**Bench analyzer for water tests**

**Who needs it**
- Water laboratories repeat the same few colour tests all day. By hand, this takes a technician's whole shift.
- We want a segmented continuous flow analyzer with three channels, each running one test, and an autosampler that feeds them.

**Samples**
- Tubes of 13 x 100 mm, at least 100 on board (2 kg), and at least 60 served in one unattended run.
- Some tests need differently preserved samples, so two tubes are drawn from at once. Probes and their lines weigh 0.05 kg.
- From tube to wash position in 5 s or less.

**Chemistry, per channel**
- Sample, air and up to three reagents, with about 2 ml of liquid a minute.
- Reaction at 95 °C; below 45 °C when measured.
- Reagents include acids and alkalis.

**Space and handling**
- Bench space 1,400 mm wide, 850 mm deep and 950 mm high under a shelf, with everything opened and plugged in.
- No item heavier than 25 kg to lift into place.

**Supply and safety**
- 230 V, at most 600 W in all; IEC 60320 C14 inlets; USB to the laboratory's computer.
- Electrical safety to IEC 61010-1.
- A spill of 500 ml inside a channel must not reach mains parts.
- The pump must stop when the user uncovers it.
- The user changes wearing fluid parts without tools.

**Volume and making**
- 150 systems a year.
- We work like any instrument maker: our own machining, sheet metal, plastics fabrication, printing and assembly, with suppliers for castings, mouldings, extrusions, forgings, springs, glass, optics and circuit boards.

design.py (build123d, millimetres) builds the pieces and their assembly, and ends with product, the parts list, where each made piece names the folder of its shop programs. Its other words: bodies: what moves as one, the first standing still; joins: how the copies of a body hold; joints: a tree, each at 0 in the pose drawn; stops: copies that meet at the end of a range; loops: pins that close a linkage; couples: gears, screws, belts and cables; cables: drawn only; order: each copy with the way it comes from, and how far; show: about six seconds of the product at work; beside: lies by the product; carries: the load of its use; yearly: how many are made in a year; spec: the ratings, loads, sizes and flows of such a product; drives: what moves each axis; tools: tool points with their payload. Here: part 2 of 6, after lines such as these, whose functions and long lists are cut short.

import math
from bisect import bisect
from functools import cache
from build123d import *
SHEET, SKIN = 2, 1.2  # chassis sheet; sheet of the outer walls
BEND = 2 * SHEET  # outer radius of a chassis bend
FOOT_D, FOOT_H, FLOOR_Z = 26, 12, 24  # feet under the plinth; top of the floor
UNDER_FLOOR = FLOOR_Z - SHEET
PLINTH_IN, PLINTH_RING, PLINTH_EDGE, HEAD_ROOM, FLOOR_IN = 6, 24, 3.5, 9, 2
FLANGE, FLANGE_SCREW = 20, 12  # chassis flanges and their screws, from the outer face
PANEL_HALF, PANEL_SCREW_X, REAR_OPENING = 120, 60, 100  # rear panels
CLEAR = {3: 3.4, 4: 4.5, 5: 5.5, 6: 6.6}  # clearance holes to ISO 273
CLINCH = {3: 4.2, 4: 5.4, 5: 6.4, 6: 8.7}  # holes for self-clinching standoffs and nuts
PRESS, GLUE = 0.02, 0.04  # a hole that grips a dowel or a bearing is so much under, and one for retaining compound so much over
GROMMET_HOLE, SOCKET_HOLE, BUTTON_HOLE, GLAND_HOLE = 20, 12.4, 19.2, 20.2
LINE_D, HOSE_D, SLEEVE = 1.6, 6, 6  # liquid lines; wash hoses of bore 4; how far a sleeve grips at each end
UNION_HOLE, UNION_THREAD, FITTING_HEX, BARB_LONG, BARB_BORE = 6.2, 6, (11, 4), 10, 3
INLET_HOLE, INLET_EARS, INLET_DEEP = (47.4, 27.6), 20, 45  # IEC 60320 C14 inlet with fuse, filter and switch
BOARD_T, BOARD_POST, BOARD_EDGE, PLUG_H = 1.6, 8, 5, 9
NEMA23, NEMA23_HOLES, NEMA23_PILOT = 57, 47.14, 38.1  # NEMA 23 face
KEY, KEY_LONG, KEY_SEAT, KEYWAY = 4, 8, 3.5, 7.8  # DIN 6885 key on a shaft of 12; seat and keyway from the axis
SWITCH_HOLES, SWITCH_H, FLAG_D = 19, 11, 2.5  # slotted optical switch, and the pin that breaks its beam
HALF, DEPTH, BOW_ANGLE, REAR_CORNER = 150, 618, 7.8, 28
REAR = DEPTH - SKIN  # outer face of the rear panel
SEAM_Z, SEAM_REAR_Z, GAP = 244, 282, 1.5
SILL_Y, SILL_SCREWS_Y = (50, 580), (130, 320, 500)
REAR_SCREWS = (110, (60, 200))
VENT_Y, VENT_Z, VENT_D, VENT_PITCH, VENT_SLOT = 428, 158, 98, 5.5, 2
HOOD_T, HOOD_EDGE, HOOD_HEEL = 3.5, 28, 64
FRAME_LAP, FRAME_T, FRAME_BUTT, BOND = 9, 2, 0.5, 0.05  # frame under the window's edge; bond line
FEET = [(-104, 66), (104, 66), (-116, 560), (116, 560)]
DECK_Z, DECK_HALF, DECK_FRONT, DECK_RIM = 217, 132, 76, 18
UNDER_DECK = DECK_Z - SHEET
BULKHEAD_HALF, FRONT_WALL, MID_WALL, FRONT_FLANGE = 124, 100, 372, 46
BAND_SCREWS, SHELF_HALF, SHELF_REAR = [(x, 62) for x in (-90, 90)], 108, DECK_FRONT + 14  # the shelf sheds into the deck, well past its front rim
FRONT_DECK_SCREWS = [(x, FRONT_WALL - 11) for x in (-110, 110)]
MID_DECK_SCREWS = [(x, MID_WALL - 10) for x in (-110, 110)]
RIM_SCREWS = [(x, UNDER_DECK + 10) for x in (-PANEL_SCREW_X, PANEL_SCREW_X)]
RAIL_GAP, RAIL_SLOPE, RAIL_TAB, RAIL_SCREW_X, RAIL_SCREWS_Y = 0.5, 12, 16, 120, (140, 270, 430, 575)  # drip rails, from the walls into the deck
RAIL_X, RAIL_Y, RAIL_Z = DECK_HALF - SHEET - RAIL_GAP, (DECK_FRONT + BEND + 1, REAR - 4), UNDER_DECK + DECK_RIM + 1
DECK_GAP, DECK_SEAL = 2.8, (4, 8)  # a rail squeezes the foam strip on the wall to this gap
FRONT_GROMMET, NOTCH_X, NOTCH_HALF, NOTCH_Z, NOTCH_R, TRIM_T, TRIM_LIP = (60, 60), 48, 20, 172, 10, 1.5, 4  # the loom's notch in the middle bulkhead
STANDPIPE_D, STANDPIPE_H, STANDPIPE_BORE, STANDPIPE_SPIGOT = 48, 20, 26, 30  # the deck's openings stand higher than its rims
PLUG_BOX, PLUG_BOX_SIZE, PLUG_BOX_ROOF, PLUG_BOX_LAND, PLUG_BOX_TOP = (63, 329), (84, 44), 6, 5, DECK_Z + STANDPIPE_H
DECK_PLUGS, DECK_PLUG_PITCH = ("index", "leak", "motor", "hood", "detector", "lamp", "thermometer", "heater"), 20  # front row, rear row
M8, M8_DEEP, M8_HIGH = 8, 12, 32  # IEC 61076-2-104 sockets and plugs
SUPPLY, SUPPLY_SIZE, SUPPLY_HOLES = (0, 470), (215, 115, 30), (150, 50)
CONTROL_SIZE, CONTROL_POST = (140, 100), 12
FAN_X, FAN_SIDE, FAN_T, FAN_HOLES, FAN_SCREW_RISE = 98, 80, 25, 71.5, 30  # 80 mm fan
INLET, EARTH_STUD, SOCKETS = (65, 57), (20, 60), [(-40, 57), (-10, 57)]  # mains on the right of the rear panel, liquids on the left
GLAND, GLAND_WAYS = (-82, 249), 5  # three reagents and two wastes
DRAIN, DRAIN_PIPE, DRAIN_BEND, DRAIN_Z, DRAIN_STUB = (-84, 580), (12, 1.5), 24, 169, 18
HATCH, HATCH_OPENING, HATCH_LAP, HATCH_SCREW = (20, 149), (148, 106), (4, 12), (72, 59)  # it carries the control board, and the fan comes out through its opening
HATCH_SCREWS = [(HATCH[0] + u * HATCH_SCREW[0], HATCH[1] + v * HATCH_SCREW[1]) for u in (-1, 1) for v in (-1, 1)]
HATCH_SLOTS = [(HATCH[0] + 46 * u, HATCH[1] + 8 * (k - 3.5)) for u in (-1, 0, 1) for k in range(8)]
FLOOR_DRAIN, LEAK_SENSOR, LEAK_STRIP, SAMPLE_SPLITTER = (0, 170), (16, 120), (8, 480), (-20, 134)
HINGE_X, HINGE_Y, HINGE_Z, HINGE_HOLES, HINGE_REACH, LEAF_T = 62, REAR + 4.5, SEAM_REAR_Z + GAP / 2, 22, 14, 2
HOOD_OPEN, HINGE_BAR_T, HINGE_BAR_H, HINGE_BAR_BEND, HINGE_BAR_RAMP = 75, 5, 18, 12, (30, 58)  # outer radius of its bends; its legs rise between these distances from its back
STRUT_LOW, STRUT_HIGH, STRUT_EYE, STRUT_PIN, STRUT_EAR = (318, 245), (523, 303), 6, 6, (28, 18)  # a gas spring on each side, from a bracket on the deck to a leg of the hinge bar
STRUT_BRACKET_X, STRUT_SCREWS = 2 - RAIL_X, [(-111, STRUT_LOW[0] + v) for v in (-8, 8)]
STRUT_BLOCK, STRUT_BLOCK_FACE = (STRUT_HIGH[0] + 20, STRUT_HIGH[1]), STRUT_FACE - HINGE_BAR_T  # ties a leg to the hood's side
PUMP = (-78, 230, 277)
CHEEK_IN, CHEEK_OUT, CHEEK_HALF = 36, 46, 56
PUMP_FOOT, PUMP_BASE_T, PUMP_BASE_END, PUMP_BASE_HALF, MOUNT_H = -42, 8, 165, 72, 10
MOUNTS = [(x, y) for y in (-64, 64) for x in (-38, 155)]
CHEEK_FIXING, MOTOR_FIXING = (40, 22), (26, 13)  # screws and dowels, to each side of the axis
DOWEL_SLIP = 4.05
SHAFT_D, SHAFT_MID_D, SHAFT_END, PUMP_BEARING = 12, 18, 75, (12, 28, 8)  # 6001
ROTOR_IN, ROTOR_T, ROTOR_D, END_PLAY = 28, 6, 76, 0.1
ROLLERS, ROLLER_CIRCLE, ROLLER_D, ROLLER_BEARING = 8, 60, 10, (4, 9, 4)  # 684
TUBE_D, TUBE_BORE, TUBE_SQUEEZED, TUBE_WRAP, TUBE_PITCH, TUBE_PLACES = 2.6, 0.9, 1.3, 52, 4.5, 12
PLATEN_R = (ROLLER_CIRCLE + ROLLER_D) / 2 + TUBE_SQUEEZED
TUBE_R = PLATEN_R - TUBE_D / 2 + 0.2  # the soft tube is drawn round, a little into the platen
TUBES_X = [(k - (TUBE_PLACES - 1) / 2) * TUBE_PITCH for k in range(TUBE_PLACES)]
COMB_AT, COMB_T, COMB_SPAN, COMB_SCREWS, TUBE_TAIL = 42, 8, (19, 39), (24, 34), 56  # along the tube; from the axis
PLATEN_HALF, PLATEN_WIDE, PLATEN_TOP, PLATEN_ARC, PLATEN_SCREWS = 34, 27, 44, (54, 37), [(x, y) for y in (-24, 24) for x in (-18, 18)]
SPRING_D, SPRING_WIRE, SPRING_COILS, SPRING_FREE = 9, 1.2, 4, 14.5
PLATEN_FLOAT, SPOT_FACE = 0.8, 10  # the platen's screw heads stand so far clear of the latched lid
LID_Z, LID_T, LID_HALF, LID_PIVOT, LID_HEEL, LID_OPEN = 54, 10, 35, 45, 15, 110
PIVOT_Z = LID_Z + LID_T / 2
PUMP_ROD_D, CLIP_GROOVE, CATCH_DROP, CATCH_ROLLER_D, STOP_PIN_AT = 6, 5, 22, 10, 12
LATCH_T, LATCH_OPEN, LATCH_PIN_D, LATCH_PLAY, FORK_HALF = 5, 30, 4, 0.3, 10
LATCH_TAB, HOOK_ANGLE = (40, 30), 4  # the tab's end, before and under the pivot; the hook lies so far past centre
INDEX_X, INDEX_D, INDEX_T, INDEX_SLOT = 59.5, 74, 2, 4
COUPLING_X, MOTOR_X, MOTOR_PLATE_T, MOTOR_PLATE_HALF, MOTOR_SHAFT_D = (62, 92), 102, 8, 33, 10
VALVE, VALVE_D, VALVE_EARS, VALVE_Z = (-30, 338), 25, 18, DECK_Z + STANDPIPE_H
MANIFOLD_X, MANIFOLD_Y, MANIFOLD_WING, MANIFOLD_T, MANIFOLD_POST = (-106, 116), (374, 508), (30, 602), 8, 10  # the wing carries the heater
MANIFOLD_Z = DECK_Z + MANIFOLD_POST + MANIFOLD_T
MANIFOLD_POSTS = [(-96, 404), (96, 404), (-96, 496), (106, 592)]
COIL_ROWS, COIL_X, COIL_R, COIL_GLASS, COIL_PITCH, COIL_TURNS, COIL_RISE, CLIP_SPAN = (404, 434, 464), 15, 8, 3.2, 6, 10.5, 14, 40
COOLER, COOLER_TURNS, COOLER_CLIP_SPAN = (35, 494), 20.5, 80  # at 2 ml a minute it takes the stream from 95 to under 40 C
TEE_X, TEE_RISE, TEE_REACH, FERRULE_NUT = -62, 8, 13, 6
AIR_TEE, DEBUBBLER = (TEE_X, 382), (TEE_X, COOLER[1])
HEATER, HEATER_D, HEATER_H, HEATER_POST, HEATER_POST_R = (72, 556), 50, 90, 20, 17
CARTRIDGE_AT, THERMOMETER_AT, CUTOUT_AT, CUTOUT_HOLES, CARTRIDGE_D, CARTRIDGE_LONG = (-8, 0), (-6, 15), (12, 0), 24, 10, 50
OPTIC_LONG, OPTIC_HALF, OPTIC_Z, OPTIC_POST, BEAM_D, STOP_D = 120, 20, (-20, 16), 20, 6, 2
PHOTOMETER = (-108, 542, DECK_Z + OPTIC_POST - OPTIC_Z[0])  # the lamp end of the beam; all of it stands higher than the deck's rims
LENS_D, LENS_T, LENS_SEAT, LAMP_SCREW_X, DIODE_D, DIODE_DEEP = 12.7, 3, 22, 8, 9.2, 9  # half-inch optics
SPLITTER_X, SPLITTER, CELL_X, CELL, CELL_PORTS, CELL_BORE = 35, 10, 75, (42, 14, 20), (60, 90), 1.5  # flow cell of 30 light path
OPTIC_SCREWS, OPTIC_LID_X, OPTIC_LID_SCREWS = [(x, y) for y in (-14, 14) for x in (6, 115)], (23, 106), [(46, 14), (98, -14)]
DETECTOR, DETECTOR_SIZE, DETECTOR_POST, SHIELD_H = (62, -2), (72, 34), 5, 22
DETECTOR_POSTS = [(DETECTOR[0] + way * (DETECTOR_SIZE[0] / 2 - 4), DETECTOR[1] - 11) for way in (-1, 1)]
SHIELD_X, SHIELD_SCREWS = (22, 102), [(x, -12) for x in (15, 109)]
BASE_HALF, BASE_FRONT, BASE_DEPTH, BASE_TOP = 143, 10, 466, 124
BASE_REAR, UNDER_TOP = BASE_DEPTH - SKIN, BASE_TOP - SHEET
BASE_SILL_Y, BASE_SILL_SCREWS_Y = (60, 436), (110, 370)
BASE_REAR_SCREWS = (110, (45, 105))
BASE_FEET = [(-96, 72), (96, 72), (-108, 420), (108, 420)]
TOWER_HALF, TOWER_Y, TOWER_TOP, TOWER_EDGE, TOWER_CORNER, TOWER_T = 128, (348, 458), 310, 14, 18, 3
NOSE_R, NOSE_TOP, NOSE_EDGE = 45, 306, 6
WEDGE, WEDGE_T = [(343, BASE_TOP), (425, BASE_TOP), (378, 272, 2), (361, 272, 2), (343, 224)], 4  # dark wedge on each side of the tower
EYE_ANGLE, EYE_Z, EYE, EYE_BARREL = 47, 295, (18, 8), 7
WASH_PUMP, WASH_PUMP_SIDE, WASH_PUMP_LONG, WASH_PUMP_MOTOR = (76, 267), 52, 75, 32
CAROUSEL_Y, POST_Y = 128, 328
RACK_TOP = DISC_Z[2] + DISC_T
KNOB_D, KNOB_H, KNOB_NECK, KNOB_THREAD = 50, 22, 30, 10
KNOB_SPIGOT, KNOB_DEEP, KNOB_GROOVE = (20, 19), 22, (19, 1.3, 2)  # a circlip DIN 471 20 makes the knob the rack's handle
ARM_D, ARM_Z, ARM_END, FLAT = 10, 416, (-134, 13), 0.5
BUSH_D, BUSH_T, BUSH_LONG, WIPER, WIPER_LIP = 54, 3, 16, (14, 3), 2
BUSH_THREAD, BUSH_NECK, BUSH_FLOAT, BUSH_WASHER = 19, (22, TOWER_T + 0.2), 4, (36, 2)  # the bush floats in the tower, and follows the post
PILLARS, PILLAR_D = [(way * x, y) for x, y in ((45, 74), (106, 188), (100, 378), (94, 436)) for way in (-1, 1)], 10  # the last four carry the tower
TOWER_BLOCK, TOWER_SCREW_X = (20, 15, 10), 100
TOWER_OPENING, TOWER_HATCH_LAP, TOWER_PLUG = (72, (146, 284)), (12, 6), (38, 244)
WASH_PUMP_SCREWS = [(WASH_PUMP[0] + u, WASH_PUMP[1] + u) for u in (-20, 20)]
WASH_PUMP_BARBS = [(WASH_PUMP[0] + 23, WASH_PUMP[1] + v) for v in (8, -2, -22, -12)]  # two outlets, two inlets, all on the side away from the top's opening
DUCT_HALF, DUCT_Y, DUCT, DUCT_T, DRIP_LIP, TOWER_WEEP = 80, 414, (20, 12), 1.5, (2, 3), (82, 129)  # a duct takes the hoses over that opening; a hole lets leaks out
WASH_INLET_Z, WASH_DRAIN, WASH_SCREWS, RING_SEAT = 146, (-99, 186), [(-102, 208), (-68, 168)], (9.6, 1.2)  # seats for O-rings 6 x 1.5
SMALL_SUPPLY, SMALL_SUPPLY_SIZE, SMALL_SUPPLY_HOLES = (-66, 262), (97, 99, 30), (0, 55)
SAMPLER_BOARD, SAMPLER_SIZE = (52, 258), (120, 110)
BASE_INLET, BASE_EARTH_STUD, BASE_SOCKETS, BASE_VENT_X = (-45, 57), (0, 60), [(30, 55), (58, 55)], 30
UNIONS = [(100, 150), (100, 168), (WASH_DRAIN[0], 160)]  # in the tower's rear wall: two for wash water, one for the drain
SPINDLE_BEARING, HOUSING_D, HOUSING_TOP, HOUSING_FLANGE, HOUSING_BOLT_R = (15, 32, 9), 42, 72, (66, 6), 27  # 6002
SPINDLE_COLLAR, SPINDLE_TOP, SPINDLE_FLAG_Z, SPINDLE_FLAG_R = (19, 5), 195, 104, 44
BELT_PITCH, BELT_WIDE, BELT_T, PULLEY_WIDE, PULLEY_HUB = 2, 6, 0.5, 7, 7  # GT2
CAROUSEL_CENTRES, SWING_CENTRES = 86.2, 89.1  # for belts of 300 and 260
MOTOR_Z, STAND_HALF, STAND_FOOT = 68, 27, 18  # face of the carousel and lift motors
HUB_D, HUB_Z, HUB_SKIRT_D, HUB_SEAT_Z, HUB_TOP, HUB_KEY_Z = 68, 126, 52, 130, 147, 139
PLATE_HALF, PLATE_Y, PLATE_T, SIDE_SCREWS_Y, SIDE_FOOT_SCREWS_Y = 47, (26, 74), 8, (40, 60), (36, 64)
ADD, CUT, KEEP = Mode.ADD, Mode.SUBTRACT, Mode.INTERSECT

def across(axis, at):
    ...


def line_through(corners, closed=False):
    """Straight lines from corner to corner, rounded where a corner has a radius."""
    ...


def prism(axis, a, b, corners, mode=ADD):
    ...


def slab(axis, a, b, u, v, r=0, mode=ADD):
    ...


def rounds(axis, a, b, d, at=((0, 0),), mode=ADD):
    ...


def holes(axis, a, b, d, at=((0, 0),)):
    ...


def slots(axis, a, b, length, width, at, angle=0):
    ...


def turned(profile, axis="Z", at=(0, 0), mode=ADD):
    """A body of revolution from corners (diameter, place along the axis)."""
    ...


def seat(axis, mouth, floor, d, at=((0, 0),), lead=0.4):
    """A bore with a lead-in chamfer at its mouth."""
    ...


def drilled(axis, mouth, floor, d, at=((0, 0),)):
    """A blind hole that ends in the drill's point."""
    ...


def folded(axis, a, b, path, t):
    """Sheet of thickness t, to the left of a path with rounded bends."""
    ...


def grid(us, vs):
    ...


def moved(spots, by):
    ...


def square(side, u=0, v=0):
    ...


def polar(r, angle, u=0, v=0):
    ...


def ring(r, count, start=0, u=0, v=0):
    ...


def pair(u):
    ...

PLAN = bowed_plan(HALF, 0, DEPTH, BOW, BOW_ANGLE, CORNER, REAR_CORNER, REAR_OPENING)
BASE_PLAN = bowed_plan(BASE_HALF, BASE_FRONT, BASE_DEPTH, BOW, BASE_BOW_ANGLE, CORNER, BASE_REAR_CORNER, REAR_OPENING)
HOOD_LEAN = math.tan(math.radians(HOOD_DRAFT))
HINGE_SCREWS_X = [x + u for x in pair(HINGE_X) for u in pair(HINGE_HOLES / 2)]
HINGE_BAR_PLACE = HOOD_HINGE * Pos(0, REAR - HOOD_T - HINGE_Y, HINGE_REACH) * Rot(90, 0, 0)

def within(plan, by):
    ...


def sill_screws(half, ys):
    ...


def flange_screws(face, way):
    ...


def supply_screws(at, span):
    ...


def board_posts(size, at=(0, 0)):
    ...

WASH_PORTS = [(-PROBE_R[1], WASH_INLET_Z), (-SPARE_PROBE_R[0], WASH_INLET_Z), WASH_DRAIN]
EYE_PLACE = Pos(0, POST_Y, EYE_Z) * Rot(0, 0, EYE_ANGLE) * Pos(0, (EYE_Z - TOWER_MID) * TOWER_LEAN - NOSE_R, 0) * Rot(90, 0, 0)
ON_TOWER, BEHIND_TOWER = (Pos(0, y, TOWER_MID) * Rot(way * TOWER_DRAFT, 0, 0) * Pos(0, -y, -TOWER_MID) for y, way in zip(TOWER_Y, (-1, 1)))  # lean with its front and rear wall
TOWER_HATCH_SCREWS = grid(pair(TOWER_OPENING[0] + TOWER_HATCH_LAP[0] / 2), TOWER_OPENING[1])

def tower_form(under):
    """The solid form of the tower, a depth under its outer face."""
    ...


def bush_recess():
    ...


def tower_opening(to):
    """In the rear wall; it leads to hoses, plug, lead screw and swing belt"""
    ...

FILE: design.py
@cache
def moulded_tower():
    boss = BUSH_D + BUSH_FLOAT + 2 * TOWER_T
    with BuildPart() as inside:
        add(tower_form(TOWER_T))
        turned([(0, NOSE_TOP - TOWER_T), (boss, NOSE_TOP - TOWER_T), (boss + 0.4, TOWER_TOP), (0, TOWER_TOP)], at=(0, POST_Y), mode=CUT)
    with BuildPart() as tower:
        add(tower_form(0))
        add(inside.part, mode=CUT)
        add(bush_recess(), mode=CUT)
        add(tower_opening(TOWER_Y[1] + TOWER_T), mode=CUT)
    return tower.part


def make_hose_duct():
    """Bonded under the tower's roof. What leaks from a hose in it drips off its ends, outside the coaming"""
    roof, (wide, high), (lip, drop) = TOWER_TOP - TOWER_T, DUCT, DRIP_LIP
    sides = (DUCT_Y - wide / 2, DUCT_Y + wide / 2)
    with BuildPart() as duct:
        slab("X", *pair(DUCT_HALF), sides, (roof - high, roof))
        for end in (-DUCT_HALF, DUCT_HALF - lip):
            slab("X", end, end + lip, sides, (roof - high - drop, roof))
        slab("X", *pair(DUCT_HALF), (sides[0] + DUCT_T, sides[1] - DUCT_T), (roof - high + DUCT_T, roof - DUCT_T), 2, CUT)
    return duct.part


def make_tower_cover():
    front, rear = ((y - 2 * TOWER_T, y + 2 * TOWER_T) for y in TOWER_Y)
    with BuildPart() as tower:
        add(moulded_tower())
        holes("Z", NOSE_TOP - TOWER_T, NOSE_TOP, BUSH_NECK[0] + BUSH_FLOAT, [(0, POST_Y)])
        holes("Y", *front, WASH_PUMP_MOTOR + 1.5, [WASH_PUMP])
        holes("Y", *front, HOSE_D + 0.5, WASH_PUMP_BARBS)
        holes("Y", *front, 14, WASH_PORTS)
        holes("Y", *front, CLEAR[4], WASH_PUMP_SCREWS + WASH_SCREWS)
        holes("Y", *rear, 11, [at for at in WASH_PUMP_SCREWS + WASH_SCREWS if abs(at[0]) > TOWER_OPENING[0]])  # for the driver
        holes("Y", *rear, UNION_HOLE, [*UNIONS, TOWER_WEEP])
        with Locations(*(BEHIND_TOWER * at for at in on("Y", TOWER_Y[1], TOWER_HATCH_SCREWS))):
            Cylinder(2, 4 * TOWER_T, mode=CUT)  # for heat-set inserts M3
        with Locations(EYE_PLACE):
            Cylinder(EYE_BARREL / 2, 4 * TOWER_T, mode=CUT)
    return tower.part


def make_tower_hatch():
    (half, (low, top)), (side, end), through = TOWER_OPENING, TOWER_HATCH_LAP, ("Y", TOWER_Y[1], TOWER_Y[1] + SHEET)
    with BuildPart() as hatch:
        slab(*through, pair(half + side), (low - end, top + end), 6)
        holes(*through, CLEAR[3], TOWER_HATCH_SCREWS)
    return hatch.part


def make_tower_block():
    """Bonded inside the tower's foot; it takes a heat-set insert M4"""
    with BuildPart() as block:
        slab("Z", 0, TOWER_BLOCK[2], pair(TOWER_BLOCK[0] / 2), pair(TOWER_BLOCK[1] / 2))
        holes("Z", 0, TOWER_BLOCK[2], 5)
    return block.part


def make_tower_wedge():
    with BuildPart() as wedge:
        prism("X", 0, WEDGE_T, WEDGE)
    return wedge.part


# ---------------------------------------------------------------- chassis of both units
def floor(plan, feet, sills):
    prism("Z", UNDER_FLOOR, FLOOR_Z, within(plan, FLOOR_IN))
    holes("Z", UNDER_FLOOR, FLOOR_Z, CLINCH[6], feet)
    holes("Z", UNDER_FLOOR, FLOOR_Z, CLEAR[4], sills)


def rear_panel(rear, top, inlet, stud, sockets, wall_screws):
    through = ("Y", rear - SHEET, rear)
    folded("X", *pair(PANEL_HALF), [(rear - FLANGE, FLOOR_Z), (rear, FLOOR_Z, BEND), (rear, top)], SHEET)
    holes("Z", FLOOR_Z, FLOOR_Z + SHEET, CLINCH[4], flange_screws(rear, -1))
    slab(*through, *([c - side / 2, c + side / 2] for c, side in zip(inlet, INLET_HOLE)), 1, CUT)
    holes(*through, CLINCH[3], inlet_screws(inlet))
    holes(*through, CLINCH[4], grid(pair(wall_screws[0]), wall_screws[1]))
    holes(*through, 4, [stud])
    holes(*through, SOCKET_HOLE, sockets)


def inlet_screws(inlet):
    return [(inlet[0], inlet[1] + rise) for rise in pair(INLET_EARS)]


def bulkhead(y, flange, deck_screws):
    """A Z of sheet: its foot points to the rear, its head to the front."""
    path = [(y + FLANGE, FLOOR_Z + SHEET), (y + SHEET, FLOOR_Z + SHEET, SHEET), (y + SHEET, UNDER_DECK, BEND), (y - flange, UNDER_DECK)]
    folded("X", *pair(BULKHEAD_HALF), path, SHEET)
    holes("Z", FLOOR_Z, FLOOR_Z + SHEET, CLINCH[4], flange_screws(y, 1))
    holes("Z", UNDER_DECK - SHEET, UNDER_DECK, CLINCH[4], deck_screws)


def bare_board(size, screws):
    with BuildPart() as board:
        slab("Z", 0, BOARD_T, pair(size[0] / 2), pair(size[1] / 2), 3)
        holes("Z", 0, BOARD_T, 3.2, screws)
    return board.part


# ---------------------------------------------------------------- channel: chassis
WALL_FOOT_SCREWS = flange_screws(FRONT_WALL, 1) + flange_screws(MID_WALL, 1) + flange_screws(REAR, -1)
HEATER_POSTS = ring(HEATER_POST_R, 3, 60)
FAN_BRACKET_SCREWS = [(FAN_X - FLANGE_SCREW, VENT_Z + rise) for rise in pair(FAN_SCREW_RISE)]
VALVE_SCREWS = grid(pair(VALVE_EARS), [0])
HINGE_SCREWS = grid(HINGE_SCREWS_X, [HINGE_Z - HINGE_REACH])
RAIL_SCREWS = grid(pair(RAIL_SCREW_X), RAIL_SCREWS_Y)
STRUT_BRACKET_SCREWS = [(side * x, y) for side in (1, -1) for x, y in STRUT_SCREWS]
DECK_NUTS = [*moved(MOUNTS, PUMP), *MANIFOLD_POSTS, *moved(OPTIC_SCREWS, PHOTOMETER), SAMPLE_SPLITTER, *RAIL_SCREWS, *STRUT_BRACKET_SCREWS]
DECK_SOCKETS = moved(grid([(k - 1.5) * DECK_PLUG_PITCH for k in range(4)], pair(DECK_PLUG_PITCH / 2)), PLUG_BOX)


def make_floor():
    with BuildPart() as plate:
        floor(PLAN, FEET, sill_screws(HALF, SILL_SCREWS_Y))
        holes("Z", UNDER_FLOOR, FLOOR_Z, CLEAR[4], WALL_FOOT_SCREWS + supply_screws(SUPPLY, SUPPLY_HOLES))
        holes("Z", UNDER_FLOOR, FLOOR_Z, 10, [FLOOR_DRAIN])
    return plate.part


def make_front_bulkhead():
    with BuildPart() as plate:
        bulkhead(FRONT_WALL, FRONT_FLANGE, BAND_SCREWS + FRONT_DECK_SCREWS)
        holes("Y", FRONT_WALL, FRONT_WALL + SHEET, GROMMET_HOLE, [FRONT_GROMMET])
    return plate.part


def notch(grow, top):
    half, low = NOTCH_HALF + grow, NOTCH_Z - grow
    return [(NOTCH_X - half, top), (NOTCH_X - half, low, NOTCH_R + grow), (NOTCH_X + half, low, NOTCH_R + grow), (NOTCH_X + half, top)]


def make_middle_bulkhead():
    """Its notch is open at the top: the deck's loom is laid into it as the deck goes down."""
    with BuildPart() as plate:
        bulkhead(MID_WALL, FLANGE - SHEET, MID_DECK_SCREWS)
        prism("Y", MID_WALL - FLANGE, MID_WALL + SHEET, notch(0, UNDER_DECK), CUT)
        holes("Y", MID_WALL, MID_WALL + SHEET, CLINCH[4], FAN_BRACKET_SCREWS)
    return plate.part


def make_rear_panel():
    through = ("Y", REAR - SHEET, REAR)
    with BuildPart() as panel:
        rear_panel(REAR, SEAM_REAR_Z, INLET, EARTH_STUD, SOCKETS, REAR_SCREWS)
        holes(*through, GLAND_HOLE, [GLAND])
        holes(*through, DRAIN_PIPE[0] + 2, [(DRAIN[0], DRAIN_Z)])
        holes(*through, CLINCH[4], HINGE_SCREWS + HATCH_SCREWS)
        holes(*through, CLEAR[4], RIM_SCREWS)
        slab(*through, *([c - side / 2, c + side / 2] for c, side in zip(HATCH, HATCH_OPENING)), 8, CUT)
    return panel.part


def make_hatch():
    """The control board rides on its inside. The fan draws its air through the slots and round the board."""
    through = ("Y", REAR, REAR + SKIN)
    with BuildPart() as hatch:
        slab(*through, *([c - side / 2 - lap, c + side / 2 + lap] for c, side, lap in zip(HATCH, HATCH_OPENING, HATCH_LAP)), 6)
        holes(*through, CLEAR[4], HATCH_SCREWS)
        holes(*through, CLINCH[3], board_posts(CONTROL_SIZE, HATCH))
        slots(*through, 40, 3, HATCH_SLOTS)
    return hatch.part


def make_fan_bracket():
    face, rise = MID_WALL + SHEET, FAN_SIDE / 2 + 2
    with BuildPart() as bracket:
        folded("Z", VENT_Z - rise, VENT_Z + rise, [(FAN_X - FLANGE, face), (FAN_X, face, BEND), (FAN_X, VENT_Y + rise)], SHEET)
        holes("X", FAN_X - SHEET, FAN_X, FAN_SIDE - 4, [(VENT_Y, VENT_Z)])
        holes("X", FAN_X - SHEET, FAN_X, CLINCH[4], square(FAN_HOLES, VENT_Y, VENT_Z))
        holes("Y", face, face + SHEET, CLEAR[4], FAN_BRACKET_SCREWS)
    return bracket.part


def plug_box_sides(inward):
    return [(middle - side / 2 + inward, middle + side / 2 - inward) for middle, side in zip(PLUG_BOX, PLUG_BOX_SIZE)]


def make_deck():
    """The wet deck: a tray with four rims, closed over the mains bay.
    Its corner reliefs, its seam with the rear panel and four screw heads are sealed with silicone, which isn't drawn"""
    rear, top, through, relief = REAR - SHEET, UNDER_DECK + DECK_RIM, ("Z", UNDER_DECK, DECK_Z), BEND + 1
    with BuildPart() as deck:
        folded("X", *pair(DECK_HALF - relief), [(DECK_FRONT, top), (DECK_FRONT, UNDER_DECK, BEND), (rear, UNDER_DECK, BEND), (rear, top)], SHEET)
        folded("Y", DECK_FRONT + relief, rear - relief, [(-DECK_HALF, top), (-DECK_HALF, UNDER_DECK, BEND), (DECK_HALF, UNDER_DECK, BEND), (DECK_HALF, top)], SHEET)
        holes(*through, CLEAR[4], FRONT_DECK_SCREWS + MID_DECK_SCREWS)
        holes(*through, CLINCH[4], DECK_NUTS)
        holes(*through, DRAIN_PIPE[0] + 0.1, [DRAIN])
        holes(*through, STANDPIPE_SPIGOT + 0.2, [VALVE])
        slab(*through, *plug_box_sides(PLUG_BOX_LAND - 0.2), 6.7, CUT)
        holes("Y", rear - SHEET, rear, CLINCH[4], RIM_SCREWS)
    return deck.part


def drip_rail(side):
    """Closes the slot beside the deck. Its edge presses into a foam strip on the wall, and it slopes over the rim into the tray."""
    edge = (HALF, RAIL_Z + (HALF - RAIL_X) * math.tan(math.radians(RAIL_SLOPE)))
    with BuildPart() as rail:
        folded("Y", *RAIL_Y, [(RAIL_X, DECK_Z + 5), (RAIL_X, RAIL_Z, SKIN), edge], SKIN)
        for y in RAIL_SCREWS_Y:
            folded("Y", y - RAIL_TAB / 2, y + RAIL_TAB / 2, [(RAIL_SCREW_X - 7, DECK_Z), (RAIL_X, DECK_Z, 2 * SKIN), (RAIL_X, DECK_Z + 6)], SKIN)
        prism("Z", DECK_Z, SEAM_Z, within(PLAN, SKIN + DECK_GAP), KEEP)
        holes("Z", DECK_Z, DECK_Z + SKIN, CLEAR[4], RAIL_SCREWS[1::2])
        if side < 0:
            mirror(about=Plane.YZ, mode=Mode.REPLACE)
    return rail.part


def make_left_rail():
    return drip_rail(-1)


def make_right_rail():
    return drip_rail(1)


def make_plug_box():
    """Bonded over the deck's opening for wires. Every lead from above ends in a plug on its roof."""
    with BuildPart() as box:
        slab("Z", DECK_Z, PLUG_BOX_TOP, *plug_box_sides(0), 6)
        slab("Z", UNDER_DECK, DECK_Z, *plug_box_sides(PLUG_BOX_LAND), 6.5)
        slab("Z", UNDER_DECK, PLUG_BOX_TOP - PLUG_BOX_ROOF, *plug_box_sides(PLUG_BOX_LAND + 2), 4.5, CUT)
        holes("Z", PLUG_BOX_TOP - PLUG_BOX_ROOF, PLUG_BOX_TOP, M8, DECK_SOCKETS)  # M8 x 1
    return box.part


def make_strut_bracket():
    (y, z), (foot, head), toe, knee = STRUT_LOW, STRUT_EAR, STRUT_SCREWS[0][0] + 5, DECK_Z + 12
    with BuildPart() as bracket:
        folded("Y", y - foot / 2, y + foot / 2, [(STRUT_BRACKET_X, z + head / 2), (STRUT_BRACKET_X, DECK_Z, BEND), (toe, DECK_Z)], SHEET)
        half = [(foot / 2, DECK_Z), (foot / 2, knee), (head / 2, z + head / 2, 6)]
        prism("X", STRUT_BRACKET_X, toe, [(y + side * u, *rest) for side in (1, -1) for u, *rest in half[::side]], KEEP)
        holes("X", STRUT_BRACKET_X, STRUT_BRACKET_X + SHEET, CLINCH[5], [STRUT_LOW])
        holes("Z", DECK_Z, DECK_Z + SHEET, CLEAR[4], STRUT_SCREWS)
    return bracket.part


def make_drain_pipe():
    """Welded in flush with the deck, it runs out through the rear panel without a joint."""
    path = Plane.YZ.offset(DRAIN[0]) * line_through([(DRAIN[1], DECK_Z), (DRAIN[1], DRAIN_Z, DRAIN_BEND), (REAR + DRAIN_STUB, DRAIN_Z)])
    with BuildPart() as pipe:
        with BuildSketch(Plane(path @ 0, z_dir=path % 0)):
            Circle(DRAIN_PIPE[0] / 2)
            Circle(DRAIN_PIPE[0] / 2 - DRAIN_PIPE[1], mode=CUT)
        sweep(path=path)
    return pipe.part


STANDPIPE = [(STANDPIPE_BORE, -SHEET), (STANDPIPE_SPIGOT - 1, -SHEET), (STANDPIPE_SPIGOT, 0.5 - SHEET), (STANDPIPE_SPIGOT, 0), (STANDPIPE_D, 0), (STANDPIPE_D, STANDPIPE_H - 1),
             (STANDPIPE_D - 2, STANDPIPE_H), (STANDPIPE_BORE + 2, STANDPIPE_H), (STANDPIPE_BORE, STANDPIPE_H - 1)]


def make_standpipe():
    """Carries the air valve."""
    with BuildPart() as pipe:
        turned(STANDPIPE)
        holes("Z", STANDPIPE_H - 11, STANDPIPE_H, 3, VALVE_SCREWS)  # M3
    return pipe.part


def make_hinge_bar():
    """Takes the hinge screws behind the hood's rear wall. Its legs carry the gas springs, whose push so goes to the hinges and not through the plastic."""
    pivot, tie = (tuple((HINGE_BAR_PLACE.inverse() * Pos(0, *at)).position)[1:] for at in (STRUT_HIGH, STRUT_BLOCK))
    wide, half, tip = -STRUT_BLOCK_FACE, HINGE_BAR_H / 2, pivot[1] + HINGE_BAR_H / 2
    leg = [(0, 0), (0, HINGE_BAR_RAMP[0], HINGE_BAR_H), (pivot[0], HINGE_BAR_RAMP[1], HINGE_BAR_H), (pivot[0], tip, 4)]
    with BuildPart() as bar:
        folded("Y", -half, pivot[0] + half, [(-wide, tip), (-wide, 0, HINGE_BAR_BEND), (wide, 0, HINGE_BAR_BEND), (wide, tip)], HINGE_BAR_T)
        prism("X", *pair(wide), [(y + side * half, *rest) for side in (1, -1) for y, *rest in leg[::side]], KEEP)
        holes("Z", 0, HINGE_BAR_T, 4, grid(HINGE_SCREWS_X, [0]))  # M4
        holes("X", *pair(wide), 5, [pivot])  # M5
        holes("X", *pair(wide), CLEAR[5], [tie])
    return bar.part


def make_strut_block():
    (y, z), half = STRUT_BLOCK, 20
    hood = [(HOOD_T + BOND - HALF + (at - SEAM_Z - GAP) * HOOD_LEAN, at) for at in (z + half, z - half)]
    with BuildPart() as block:
        prism("Y", y - half, y + half, [*hood, (hood[1][0] + 6, z - half), (hood[1][0] + 6, z + half)])
        turned([(0, hood[1][0] + 5), (26, hood[1][0] + 5), (16, STRUT_BLOCK_FACE), (0, STRUT_BLOCK_FACE)], "X", STRUT_BLOCK)
        holes("X", STRUT_BLOCK_FACE - 11, STRUT_BLOCK_FACE, 6, [STRUT_BLOCK])  # for a heat-set insert M5
    return block.part


def make_control_board():
    return bare_board(CONTROL_SIZE, board_posts(CONTROL_SIZE))


# ---------------------------------------------------------------- channel: pump
def along_tube(side, along, out):
    """A place (y, z) beside the straight run of the pump tubes, on the front (-1) or rear (1) side."""
    y, z = polar(along, -TUBE_WRAP, *polar(out, 90 - TUBE_WRAP))
    return (side * y, z)


def swung(spot, angle, about=(0, 0)):
    return polar(math.hypot(*spot), math.degrees(math.atan2(spot[1], spot[0])) + angle, *about)


CHEEK_MID, MOTOR_PLATE_MID = (CHEEK_IN + CHEEK_OUT) / 2, MOTOR_X - MOTOR_PLATE_T / 2
PUMP_SCREWS, PUMP_DOWELS = (grid(pair(CHEEK_MID), pair(a)) + grid([MOTOR_PLATE_MID], pair(b)) for a, b in zip(CHEEK_FIXING, MOTOR_FIXING))
COMB_HOLES = [along_tube(side, COMB_AT, out) for side in (-1, 1) for out in COMB_SCREWS]
PUMP_RODS = [(LID_PIVOT, PIVOT_Z), (-LID_PIVOT, PIVOT_Z - CATCH_DROP)]
STOP_PIN = swung((STOP_PIN_AT, -LID_T / 2 - 2), -LID_OPEN, PUMP_RODS[0])
INDEX_SWITCH_SCREWS = [(INDEX_X + u, 0) for u in pair(SWITCH_HOLES / 2)]
INDEX_HUB_X = CHEEK_OUT + 4
ROLLER_PLACES = ring(ROLLER_CIRCLE / 2, ROLLERS, 180 / ROLLERS)


def make_pump_base():
    through = ("Z", PUMP_FOOT - PUMP_BASE_T, PUMP_FOOT)
    with BuildPart() as base:
        slab(*through, (-CHEEK_OUT - 1, PUMP_BASE_END), pair(PUMP_BASE_HALF), 6)
        holes(*through, CLEAR[4], MOUNTS + PUMP_SCREWS)
        holes(*through, 4 - PRESS, PUMP_DOWELS)
        holes(*through, 3, INDEX_SWITCH_SCREWS)  # M3
    return base.part


def pump_cheek(side):
    inner, outer = side * CHEEK_IN, side * CHEEK_OUT
    through, ear = ("X", *sorted((inner, outer))), LID_PIVOT - 8
    with BuildPart() as cheek:
        prism(*through, [(-CHEEK_HALF, PUMP_FOOT), (CHEEK_HALF, PUMP_FOOT), (CHEEK_HALF, PIVOT_Z + 7, 10), (ear, PIVOT_Z + 7, 6), (ear - 5, LID_Z, 4.5), (-CHEEK_HALF, LID_Z, 8)])
        holes(*through, PUMP_BEARING[1] - 4)
        seat("X", inner, inner + side * PUMP_BEARING[2], PUMP_BEARING[1] - PRESS)
        holes(*through, PUMP_ROD_D, PUMP_RODS)
        holes(*through, 4 - PRESS, [STOP_PIN])
        holes(*through, CLEAR[3], COMB_HOLES)
        holes("Z", PUMP_FOOT, PUMP_FOOT + 14, 4, grid([side * CHEEK_MID], pair(CHEEK_FIXING[0])))  # M4
        drilled("Z", PUMP_FOOT, PUMP_FOOT + 9, DOWEL_SLIP, grid([side * CHEEK_MID], pair(CHEEK_FIXING[1])))  # dowels
    return cheek.part


def make_left_cheek():
    return pump_cheek(-1)


def make_right_cheek():
    return pump_cheek(1)


def make_motor_plate():
    through = ("X", MOTOR_X - MOTOR_PLATE_T, MOTOR_X)
    with BuildPart() as plate:
        prism(*through, [(-MOTOR_PLATE_HALF, PUMP_FOOT), (MOTOR_PLATE_HALF, PUMP_FOOT), (MOTOR_PLATE_HALF, 31, 6), (-MOTOR_PLATE_HALF, 31, 6)])
        seat("X", MOTOR_X, MOTOR_X - MOTOR_PLATE_T, NEMA23_PILOT + 0.1)
        holes(*through, CLEAR[5], square(NEMA23_HOLES))
        holes("Z", PUMP_FOOT, PUMP_FOOT + 11, 4, grid([MOTOR_PLATE_MID], pair(MOTOR_FIXING[0])))  # M4
        drilled("Z", PUMP_FOOT, PUMP_FOOT + 9, DOWEL_SLIP, grid([MOTOR_PLATE_MID], pair(MOTOR_FIXING[1])))  # dowels
    return plate.part


ROTOR_SHAFT = [(0, -CHEEK_IN - 9), (SHAFT_D - 1, -CHEEK_IN - 9), (SHAFT_D, -CHEEK_IN - 8.5), (SHAFT_D, -ROTOR_IN), (SHAFT_MID_D, -ROTOR_IN),
               (SHAFT_MID_D, ROTOR_IN), (SHAFT_D, ROTOR_IN), (SHAFT_D, SHAFT_END - 0.5), (SHAFT_D - 1, SHAFT_END), (0, SHAFT_END)]
ROTOR_KEY_AT = ROTOR_IN + 3


def make_rotor_shaft():
    with BuildPart() as shaft:
        turned(ROTOR_SHAFT, "X")
        slots("Z", KEY_SEAT, SHAFT_MID_D, KEY_LONG + 0.1, KEY, grid(pair(ROTOR_KEY_AT), [0]))
        slab("Z", SHAFT_D / 2 - FLAT, SHAFT_D, (INDEX_HUB_X, INDEX_HUB_X + 8), pair(SHAFT_D), mode=CUT)
    return shaft.part


ROTOR_HUB, ROLLER_SEAT = CHEEK_IN - ROTOR_IN - END_PLAY, ROLLER_BEARING[1] - PRESS / 2
ROTOR_DISC = [(SHAFT_D + 1.6, 0), (ROTOR_D - 1, 0), (ROTOR_D, 0.5), (ROTOR_D, ROTOR_T - 0.5), (ROTOR_D - 1, ROTOR_T), (22, ROTOR_T), (22, ROTOR_HUB - 0.6), (17, ROTOR_HUB - 0.6),
              (17, ROTOR_HUB), (SHAFT_D, ROTOR_HUB), (SHAFT_D, 0.8)]


def make_rotor_disc():
    with BuildPart() as disc:
        turned(ROTOR_DISC)
        holes("Z", 0, ROTOR_T, ROLLER_BEARING[1] - 2, ROLLER_PLACES)
        seat("Z", 0, ROLLER_BEARING[2], ROLLER_SEAT, ROLLER_PLACES, 0.3)
        slab("Z", 0, ROTOR_HUB, (0, KEYWAY), pair(KEY / 2), mode=CUT)
    return disc.part


ROLLER_JOURNAL = ROLLER_BEARING[0] - 0.02  # slides into the bearings, which are pressed into the discs

ROLLER_HALF = [(ROLLER_D, ROTOR_IN - 1.1), (ROLLER_D - 1, ROTOR_IN - 0.6), (5.4, ROTOR_IN - 0.6), (5.4, ROTOR_IN - END_PLAY), (ROLLER_JOURNAL, ROTOR_IN - END_PLAY),
               (ROLLER_JOURNAL, ROTOR_IN + 4), (ROLLER_JOURNAL - 0.8, ROTOR_IN + 4.4), (0, ROTOR_IN + 4.4)]
ROLLER = [*((d, -z) for d, z in ROLLER_HALF[::-1]), *ROLLER_HALF]


def make_roller():
    with BuildPart() as roller:
        turned(ROLLER)
    return roller.part


INDEX_DISC = [(SHAFT_D + 0.05, INDEX_HUB_X), (23, INDEX_HUB_X), (24, INDEX_HUB_X + 0.5), (24, INDEX_X - INDEX_T / 2), (INDEX_D, INDEX_X - INDEX_T / 2),
              (INDEX_D, INDEX_X + INDEX_T / 2), (SHAFT_D + 0.05, INDEX_X + INDEX_T / 2)]


def make_index_disc():
    """One slot for each roller: it times the air valve."""
    with BuildPart() as disc:
        turned(INDEX_DISC, "X")
        with BuildSketch(across("X", INDEX_HUB_X)):
            with PolarLocations(INDEX_D / 2, ROLLERS):
                SlotOverall(18, INDEX_SLOT)
        extrude(amount=20, mode=CUT)
        holes("Z", 0, 13, 3, [(INDEX_HUB_X + 4, 0)])  # M3
    return disc.part


def make_comb():
    """Lies across the tubes; z runs along them and y away from the rotor."""
    with BuildPart() as comb:
        slab("Z", *pair(COMB_T / 2), pair(CHEEK_IN), COMB_SPAN)
        slots("Z", *pair(COMB_T / 2), 2 * (COMB_SPAN[1] - TUBE_R) + 3, 3, grid(TUBES_X, [COMB_SPAN[1]]), 90)
        for side in (-1, 1):
            holes("X", *sorted((side * CHEEK_IN, side * (CHEEK_IN - 8))), 3, grid(COMB_SCREWS, [0]))  # M3
    return comb.part


def make_platen():
    """Its arc covers two roller pitches. The rear lip is the shorter one, so that it swings clear of the rollers."""
    front, rear = (polar(PLATEN_R, 90 - arc)[1] for arc in PLATEN_ARC)
    with BuildPart() as platen:
        prism("X", *pair(PLATEN_WIDE), [(-PLATEN_HALF, front, 3), (0, front), (0, rear), (PLATEN_HALF, rear), (PLATEN_HALF, PLATEN_TOP, 3), (-PLATEN_HALF, PLATEN_TOP, 3)])
        holes("X", *pair(PLATEN_WIDE), 2 * PLATEN_R)
        holes("Z", PLATEN_TOP - 10.5, PLATEN_TOP, 4, PLATEN_SCREWS)  # M4
    return platen.part


def make_platen_spring():
    with BuildPart() as spring:
        rounds("Z", 0, LID_Z - PLATEN_TOP, SPRING_D)
        holes("Z", 0, LID_Z - PLATEN_TOP, SPRING_D - 2 * SPRING_WIRE)
    return spring.part


def make_platen_lid():
    """Its tongue turns between the cheeks' ears, and its fork carries the latch. Latched, it leaves the screw heads free, so the springs set the squeeze:
    they take up the latch's play and the tubes' wear."""
    through, tongue, nose, wing = ("Z", LID_Z, LID_Z + LID_T), CHEEK_IN - 0.3, -LID_PIVOT - 6, LID_HALF - 11
    right = [(FORK_HALF, nose, 1.5), (FORK_HALF, -LID_HALF, 4.5), (CHEEK_OUT, -LID_HALF, 4), (CHEEK_OUT, wing, 3), (tongue, wing, 4.5), (tongue, LID_PIVOT + LID_HEEL, 2)]
    with BuildPart() as lid:
        prism(*through, [*right, *((-x, y, r) for x, y, r in right[::-1])])
        slots(*through, 2 * (-nose - LID_HALF + 1), LATCH_T + 0.6, [(0, nose)], 90)
        holes(*through, 5.2, PLATEN_SCREWS)
        holes("Z", LID_Z + LID_T - PLATEN_FLOAT, LID_Z + LID_T, SPOT_FACE, PLATEN_SCREWS)
        holes("X", *pair(CHEEK_IN), PUMP_ROD_D, PUMP_RODS[:1])
        holes("X", *pair(FORK_HALF), LATCH_PIN_D - PRESS, [(-LID_PIVOT, PIVOT_Z)])
    return lid.part


def make_latch():
    """Its low tab weighs it shut, and a ramp leads it over the roller. Lifting the tab frees the hook, until the horn meets the lid."""
    throat, toe, (reach, drop), tip = CATCH_ROLLER_D / 2 + 0.05, -CATCH_DROP - CATCH_ROLLER_D / 2 - LATCH_PLAY, LATCH_TAB, 4.5
    rise = math.tan(math.radians(HOOK_ANGLE))
    horn = [(*swung(spot, LATCH_OPEN), r) for spot, r in (((6, LID_T / 2), 1), ((16, LID_T / 2), 1), ((16, LID_T / 2 + 5), 2))]
    with BuildPart() as latch:
        prism("X", *pair(LATCH_T / 2), [(-7, toe - 13, 3), (tip, toe - 1.5, 1), (tip, toe + tip * rise, 0.5), (-throat, toe - throat * rise, 4), (-throat, -12, 3), (5.5, -4, 4),
                                       *horn, (-9, 8, 6), (-14, -drop, 5), (-reach, -drop, 3), (-reach, -drop - 7, 3)])
        holes("X", *pair(LATCH_T / 2), LATCH_PIN_D + 0.05)
    return latch.part


CATCH_ROLLER_END, CATCH_ROLLER_BORE = CHEEK_IN - 0.2, PUMP_ROD_D + 0.1
CATCH_ROLLER = [(CATCH_ROLLER_BORE, -CATCH_ROLLER_END), (CATCH_ROLLER_D - 1, -CATCH_ROLLER_END), (CATCH_ROLLER_D, 0.5 - CATCH_ROLLER_END), (CATCH_ROLLER_D, CATCH_ROLLER_END - 0.5),
                (CATCH_ROLLER_D - 1, CATCH_ROLLER_END), (CATCH_ROLLER_BORE, CATCH_ROLLER_END)]


def make_catch_roller():
    """Turns on the front rod, so that the hook rolls off under load."""
    with BuildPart() as roller:
        turned(CATCH_ROLLER)
    return roller.part


ROD_GROOVE = (CHEEK_OUT + 0.05, CHEEK_OUT + 0.85)  # for E-clips DIN 6799 5
ROD_HALF = [(PUMP_ROD_D - 0.05, ROD_GROOVE[0]), (CLIP_GROOVE, ROD_GROOVE[0]), (CLIP_GROOVE, ROD_GROOVE[1]), (PUMP_ROD_D - 0.05, ROD_GROOVE[1]),
            (PUMP_ROD_D - 0.05, CHEEK_OUT + 2.5), (PUMP_ROD_D - 1.05, CHEEK_OUT + 3), (0, CHEEK_OUT + 3)]
PUMP_ROD = [*((d, -z) for d, z in ROD_HALF[::-1]), *ROD_HALF]


def make_pump_rod():
    with BuildPart() as rod:
        turned(PUMP_ROD)
    return rod.part


# ---------------------------------------------------------------- channel: manifold, heater
TEES = [AIR_TEE, *grid([TEE_X], COIL_ROWS)]
CLIPS = moved(grid(pair(CLIP_SPAN / 2), COIL_ROWS), (COIL_X, 0)) + moved(grid(pair(COOLER_CLIP_SPAN / 2), [0]), COOLER)
CUTOUT_SCREWS = [(CUTOUT_AT[0], CUTOUT_AT[1] + v) for v in pair(CUTOUT_HOLES / 2)]
HEATER_CORE = [(0, 0), (HEATER_D - 2, 0), (HEATER_D, 1), (HEATER_D, HEATER_H - 1), (HEATER_D - 2, HEATER_H), (0, HEATER_H)]
HEATER_SCREW_Z = HEATER_H - 6


def make_manifold_plate():
    through, (left, right), (front, rear), (wing, end) = ("Z", MANIFOLD_Z - MANIFOLD_T, MANIFOLD_Z), MANIFOLD_X, MANIFOLD_Y, MANIFOLD_WING
    with BuildPart() as plate:
        prism(*through, [(*corner, 6) for corner in ((left, front), (right, front), (right, end), (wing, end), (wing, rear), (left, rear))])
        holes(*through, CLEAR[4], moved(HEATER_POSTS, HEATER))
        holes(*through, 6, MANIFOLD_POSTS)  # room for the acrylic to grow
        holes(*through, 4, [*TEES, DEBUBBLER, *CLIPS])  # M4
    return plate.part


def make_heater_core():
    with BuildPart() as core:
        turned(HEATER_CORE)
        holes("Z", 0, 9, 4, HEATER_POSTS)  # M4
        drilled("Z", HEATER_H, HEATER_H - CARTRIDGE_LONG - 1, CARTRIDGE_D + 0.05, [CARTRIDGE_AT])
        holes("Z", HEATER_H - 14, HEATER_H, 4, [THERMOMETER_AT])  # M4
        holes("Z", HEATER_H - 8, HEATER_H, 3, CUTOUT_SCREWS)  # M3
        holes("X", -HEATER_D, CARTRIDGE_AT[0], 4, [(0, HEATER_SCREW_Z)])  # M4
    return core.part


def make_photometer_body():
    """The walls of its slot set the splitter square."""
    top = OPTIC_Z[1]
    with BuildPart() as body:
        slab("Z", *OPTIC_Z, (0, OPTIC_LONG), pair(OPTIC_HALF), 2)
        slots("Z", -SPLITTER / 2, top, 2 * (SPLITTER + 0.1), SPLITTER + 0.1, [(SPLITTER_X, 0)])
        slab("Z", -8, top, (CELL_X - CELL[0] / 2 - 4.5, CELL_X + CELL[0] / 2 + 4.5), pair(CELL[1] / 2 + 0.05), 4.5, CUT)
        holes("X", 0, CELL_X, BEAM_D)
        holes("X", CELL_X, OPTIC_LONG, STOP_D)
        holes("X", 0, LENS_SEAT, LENS_D + 0.1)
        holes("X", OPTIC_LONG - DIODE_DEEP, OPTIC_LONG, DIODE_D + 0.1)
        holes("Y", -OPTIC_HALF, 0, BEAM_D, [(SPLITTER_X, 0)])
        holes("Y", -OPTIC_HALF, DIODE_DEEP - OPTIC_HALF, DIODE_D + 0.1, [(SPLITTER_X, 0)])
        holes("Y", -OPTIC_HALF, 0, 4, [(CELL_X, 2)])  # M4
        holes("Y", OPTIC_HALF - 8, OPTIC_HALF, 3, DETECTOR_POSTS + SHIELD_SCREWS)  # M3
        holes("Z", *OPTIC_Z, CLEAR[4], OPTIC_SCREWS)
        holes("Z", top - 8, top, 3, OPTIC_LID_SCREWS)  # M3
        holes("Z", 0, top, 3, [(LAMP_SCREW_X, 0)])  # M3
    return body.part


def make_photometer_lid():
    through = ("Z", OPTIC_Z[1], OPTIC_Z[1] + SKIN)
    with BuildPart() as lid:
        slab(*through, OPTIC_LID_X, pair(OPTIC_HALF), 2)
        holes(*through, CLEAR[3], OPTIC_LID_SCREWS)
        holes(*through, FERRULE_NUT + 0.6, grid(CELL_PORTS, [0]))
    return lid.part


LAMP_NOSE = LENS_SEAT - 2 * LENS_T
LAMP_SEAT = 4
LAMP_HOLDER = [(6, -5), (15, -5), (16, -4.5), (16, -0.5), (LENS_D + 0.05, -0.5), (LENS_D + 0.05, LAMP_NOSE - 0.5), (LENS_D - 0.95, LAMP_NOSE),
               (5.1, LAMP_NOSE), (5.1, LAMP_SEAT), (6, LAMP_SEAT)]


def make_lamp_holder():
    """Its nose is the retaining ring of filter and lens."""
    with BuildPart() as holder:
        turned(LAMP_HOLDER, "X")
    return holder.part


def make_detector_shield():
    (left, right), face, top = SHIELD_X, OPTIC_HALF, OPTIC_HALF + SHIELD_H
    with BuildPart() as shield:
        folded("Z", OPTIC_Z[0] + 1, OPTIC_Z[1], [(left - 12, face), (left + SKIN, face, 2 * SKIN), (left + SKIN, top, SKIN), (right - SKIN, top, SKIN),
                                                (right - SKIN, face, 2 * SKIN), (right + 12, face)], SKIN)
        holes("Y", face, face + SKIN, CLEAR[3], SHIELD_SCREWS)
    return shield.part


def make_detector_board():
    return bare_board(DETECTOR_SIZE, [(DETECTOR[0] - x, z - DETECTOR[1]) for x, z in DETECTOR_POSTS])


# ---------------------------------------------------------------- sampler: chassis and carousel drive
HOUSING_SCREWS = ring(HOUSING_BOLT_R, 4, 45)
STAND_SCREWS = grid(pair(14), pair(STAND_HALF + STAND_FOOT - 7))
CAROUSEL_MOTOR = (CAROUSEL_CENTRES, CAROUSEL_Y)
SWITCH_POST_X = -SPINDLE_FLAG_R - 5
SWITCH_POST_SCREWS = [(SWITCH_POST_X - 11 - u, 0) for u in (0, 11)]
SIDE_FOOT_SCREWS = grid(pair(PLATE_HALF + FLANGE_SCREW), SIDE_FOOT_SCREWS_Y)
FLOOR_NUTS = moved(HOUSING_SCREWS + SWITCH_POST_SCREWS, (0, CAROUSEL_Y)) + moved(STAND_SCREWS, CAROUSEL_MOTOR) + moved(SIDE_FOOT_SCREWS, (0, POST_Y))
SPINDLE_D = SPINDLE_BEARING[0]


def make_sampler_floor():
    through = ("Z", UNDER_FLOOR, FLOOR_Z)
    with BuildPart() as plate:
        floor(BASE_PLAN, BASE_FEET, sill_screws(BASE_HALF, BASE_SILL_SCREWS_Y))
        holes(*through, CLINCH[4], FLOOR_NUTS)
        holes(*through, CLEAR[4], PILLARS + flange_screws(BASE_REAR, -1))
        holes(*through, CLEAR[3], supply_screws(SMALL_SUPPLY, SMALL_SUPPLY_HOLES))
        holes(*through, CLINCH[3], board_posts(SAMPLER_SIZE, SAMPLER_BOARD))
        holes(*through, 28, [(0, CAROUSEL_Y)])
    return plate.part


def make_sampler_rear_panel():
    with BuildPart() as panel:
        rear_panel(BASE_REAR, BASE_TOP, BASE_INLET, BASE_EARTH_STUD, BASE_SOCKETS, BASE_REAR_SCREWS)
        slots("Y", BASE_REAR - SHEET, BASE_REAR, 46, 3, grid([BASE_VENT_X], (72, 80, 88)))
    return panel.part


PILLAR_H, PILLAR_THREAD = UNDER_TOP - FLOOR_Z, 10
PILLAR = [(0, 0), (PILLAR_D - 1, 0), (PILLAR_D, 0.5), (PILLAR_D, PILLAR_H - 0.5), (PILLAR_D - 1, PILLAR_H), (0, PILLAR_H)]


def make_top_pillar():
    with BuildPart() as pillar:
        turned(PILLAR)
        holes("Z", 0, PILLAR_THREAD, 4)  # M4
        holes("Z", PILLAR_H - PILLAR_THREAD, PILLAR_H, 4)  # M4
    return pillar.part


def make_sampler_board():
    return bare_board(SAMPLER_SIZE, board_posts(SAMPLER_SIZE))


HOUSING_SEAT = SPINDLE_BEARING[1] - PRESS
HOUSING = [(HOUSING_SEAT + 1, FLOOR_Z), (HOUSING_FLANGE[0], FLOOR_Z), (HOUSING_FLANGE[0], FLOOR_Z + HOUSING_FLANGE[1]), (HOUSING_D, FLOOR_Z + HOUSING_FLANGE[1]),
           (HOUSING_D, HOUSING_TOP - 0.5), (HOUSING_D - 1, HOUSING_TOP), (HOUSING_SEAT + 1, HOUSING_TOP), (HOUSING_SEAT, HOUSING_TOP - 0.5),
           (HOUSING_SEAT, HOUSING_TOP - SPINDLE_BEARING[2]), (28, HOUSING_TOP - SPINDLE_BEARING[2]), (28, FLOOR_Z + SPINDLE_BEARING[2]),
           (HOUSING_SEAT, FLOOR_Z + SPINDLE_BEARING[2]), (HOUSING_SEAT, FLOOR_Z + 0.5)]


def make_spindle_housing():
    with BuildPart() as housing:
        turned(HOUSING)
        holes("Z", FLOOR_Z, FLOOR_Z + HOUSING_FLANGE[1], CLEAR[4], HOUSING_SCREWS)
    return housing.part


def journal(bearing, foot, shoulder):
    """A shaft's corners from its foot to its shoulder: the upper bearing is pressed on against the shoulder, and the rest slides into the lower one."""
    d, _, wide = bearing
    return [(0, foot), (d - GLUE - 1, foot), (d - GLUE, foot + 0.5), (d - GLUE, shoulder - wide - 1.5), (d, shoulder - wide - 0.5), (d, shoulder)]


SPINDLE_FOOT = FLOOR_Z - END_PLAY  # the washer seats on the spindle, and doesn't load the bearings
SPINDLE_THREAD, HUB_CLIP_Z = RACK_TOP - KNOB_SPIGOT[1] - 1, HUB_TOP + 0.05
PULLEY_SCREW = (PULLEY_WIDE + PULLEY_HUB) / 2  # a pulley's set screw, from the middle of its belt
SPINDLE = [*journal(SPINDLE_BEARING, SPINDLE_FOOT, HOUSING_TOP), (SPINDLE_COLLAR[0], HOUSING_TOP),
           (SPINDLE_COLLAR[0], HOUSING_TOP + SPINDLE_COLLAR[1]), (SPINDLE_D - 0.02, HOUSING_TOP + SPINDLE_COLLAR[1]), (SPINDLE_D - 0.02, HUB_SEAT_Z - 0.3), (SPINDLE_D - 0.62, HUB_SEAT_Z),
           (SHAFT_D - 0.02, HUB_SEAT_Z), (SHAFT_D - 0.02, SPINDLE_THREAD - 5), (KNOB_THREAD, SPINDLE_THREAD - 4), (KNOB_THREAD, SPINDLE_TOP - 1), (KNOB_THREAD - 2, SPINDLE_TOP), (0, SPINDLE_TOP)]
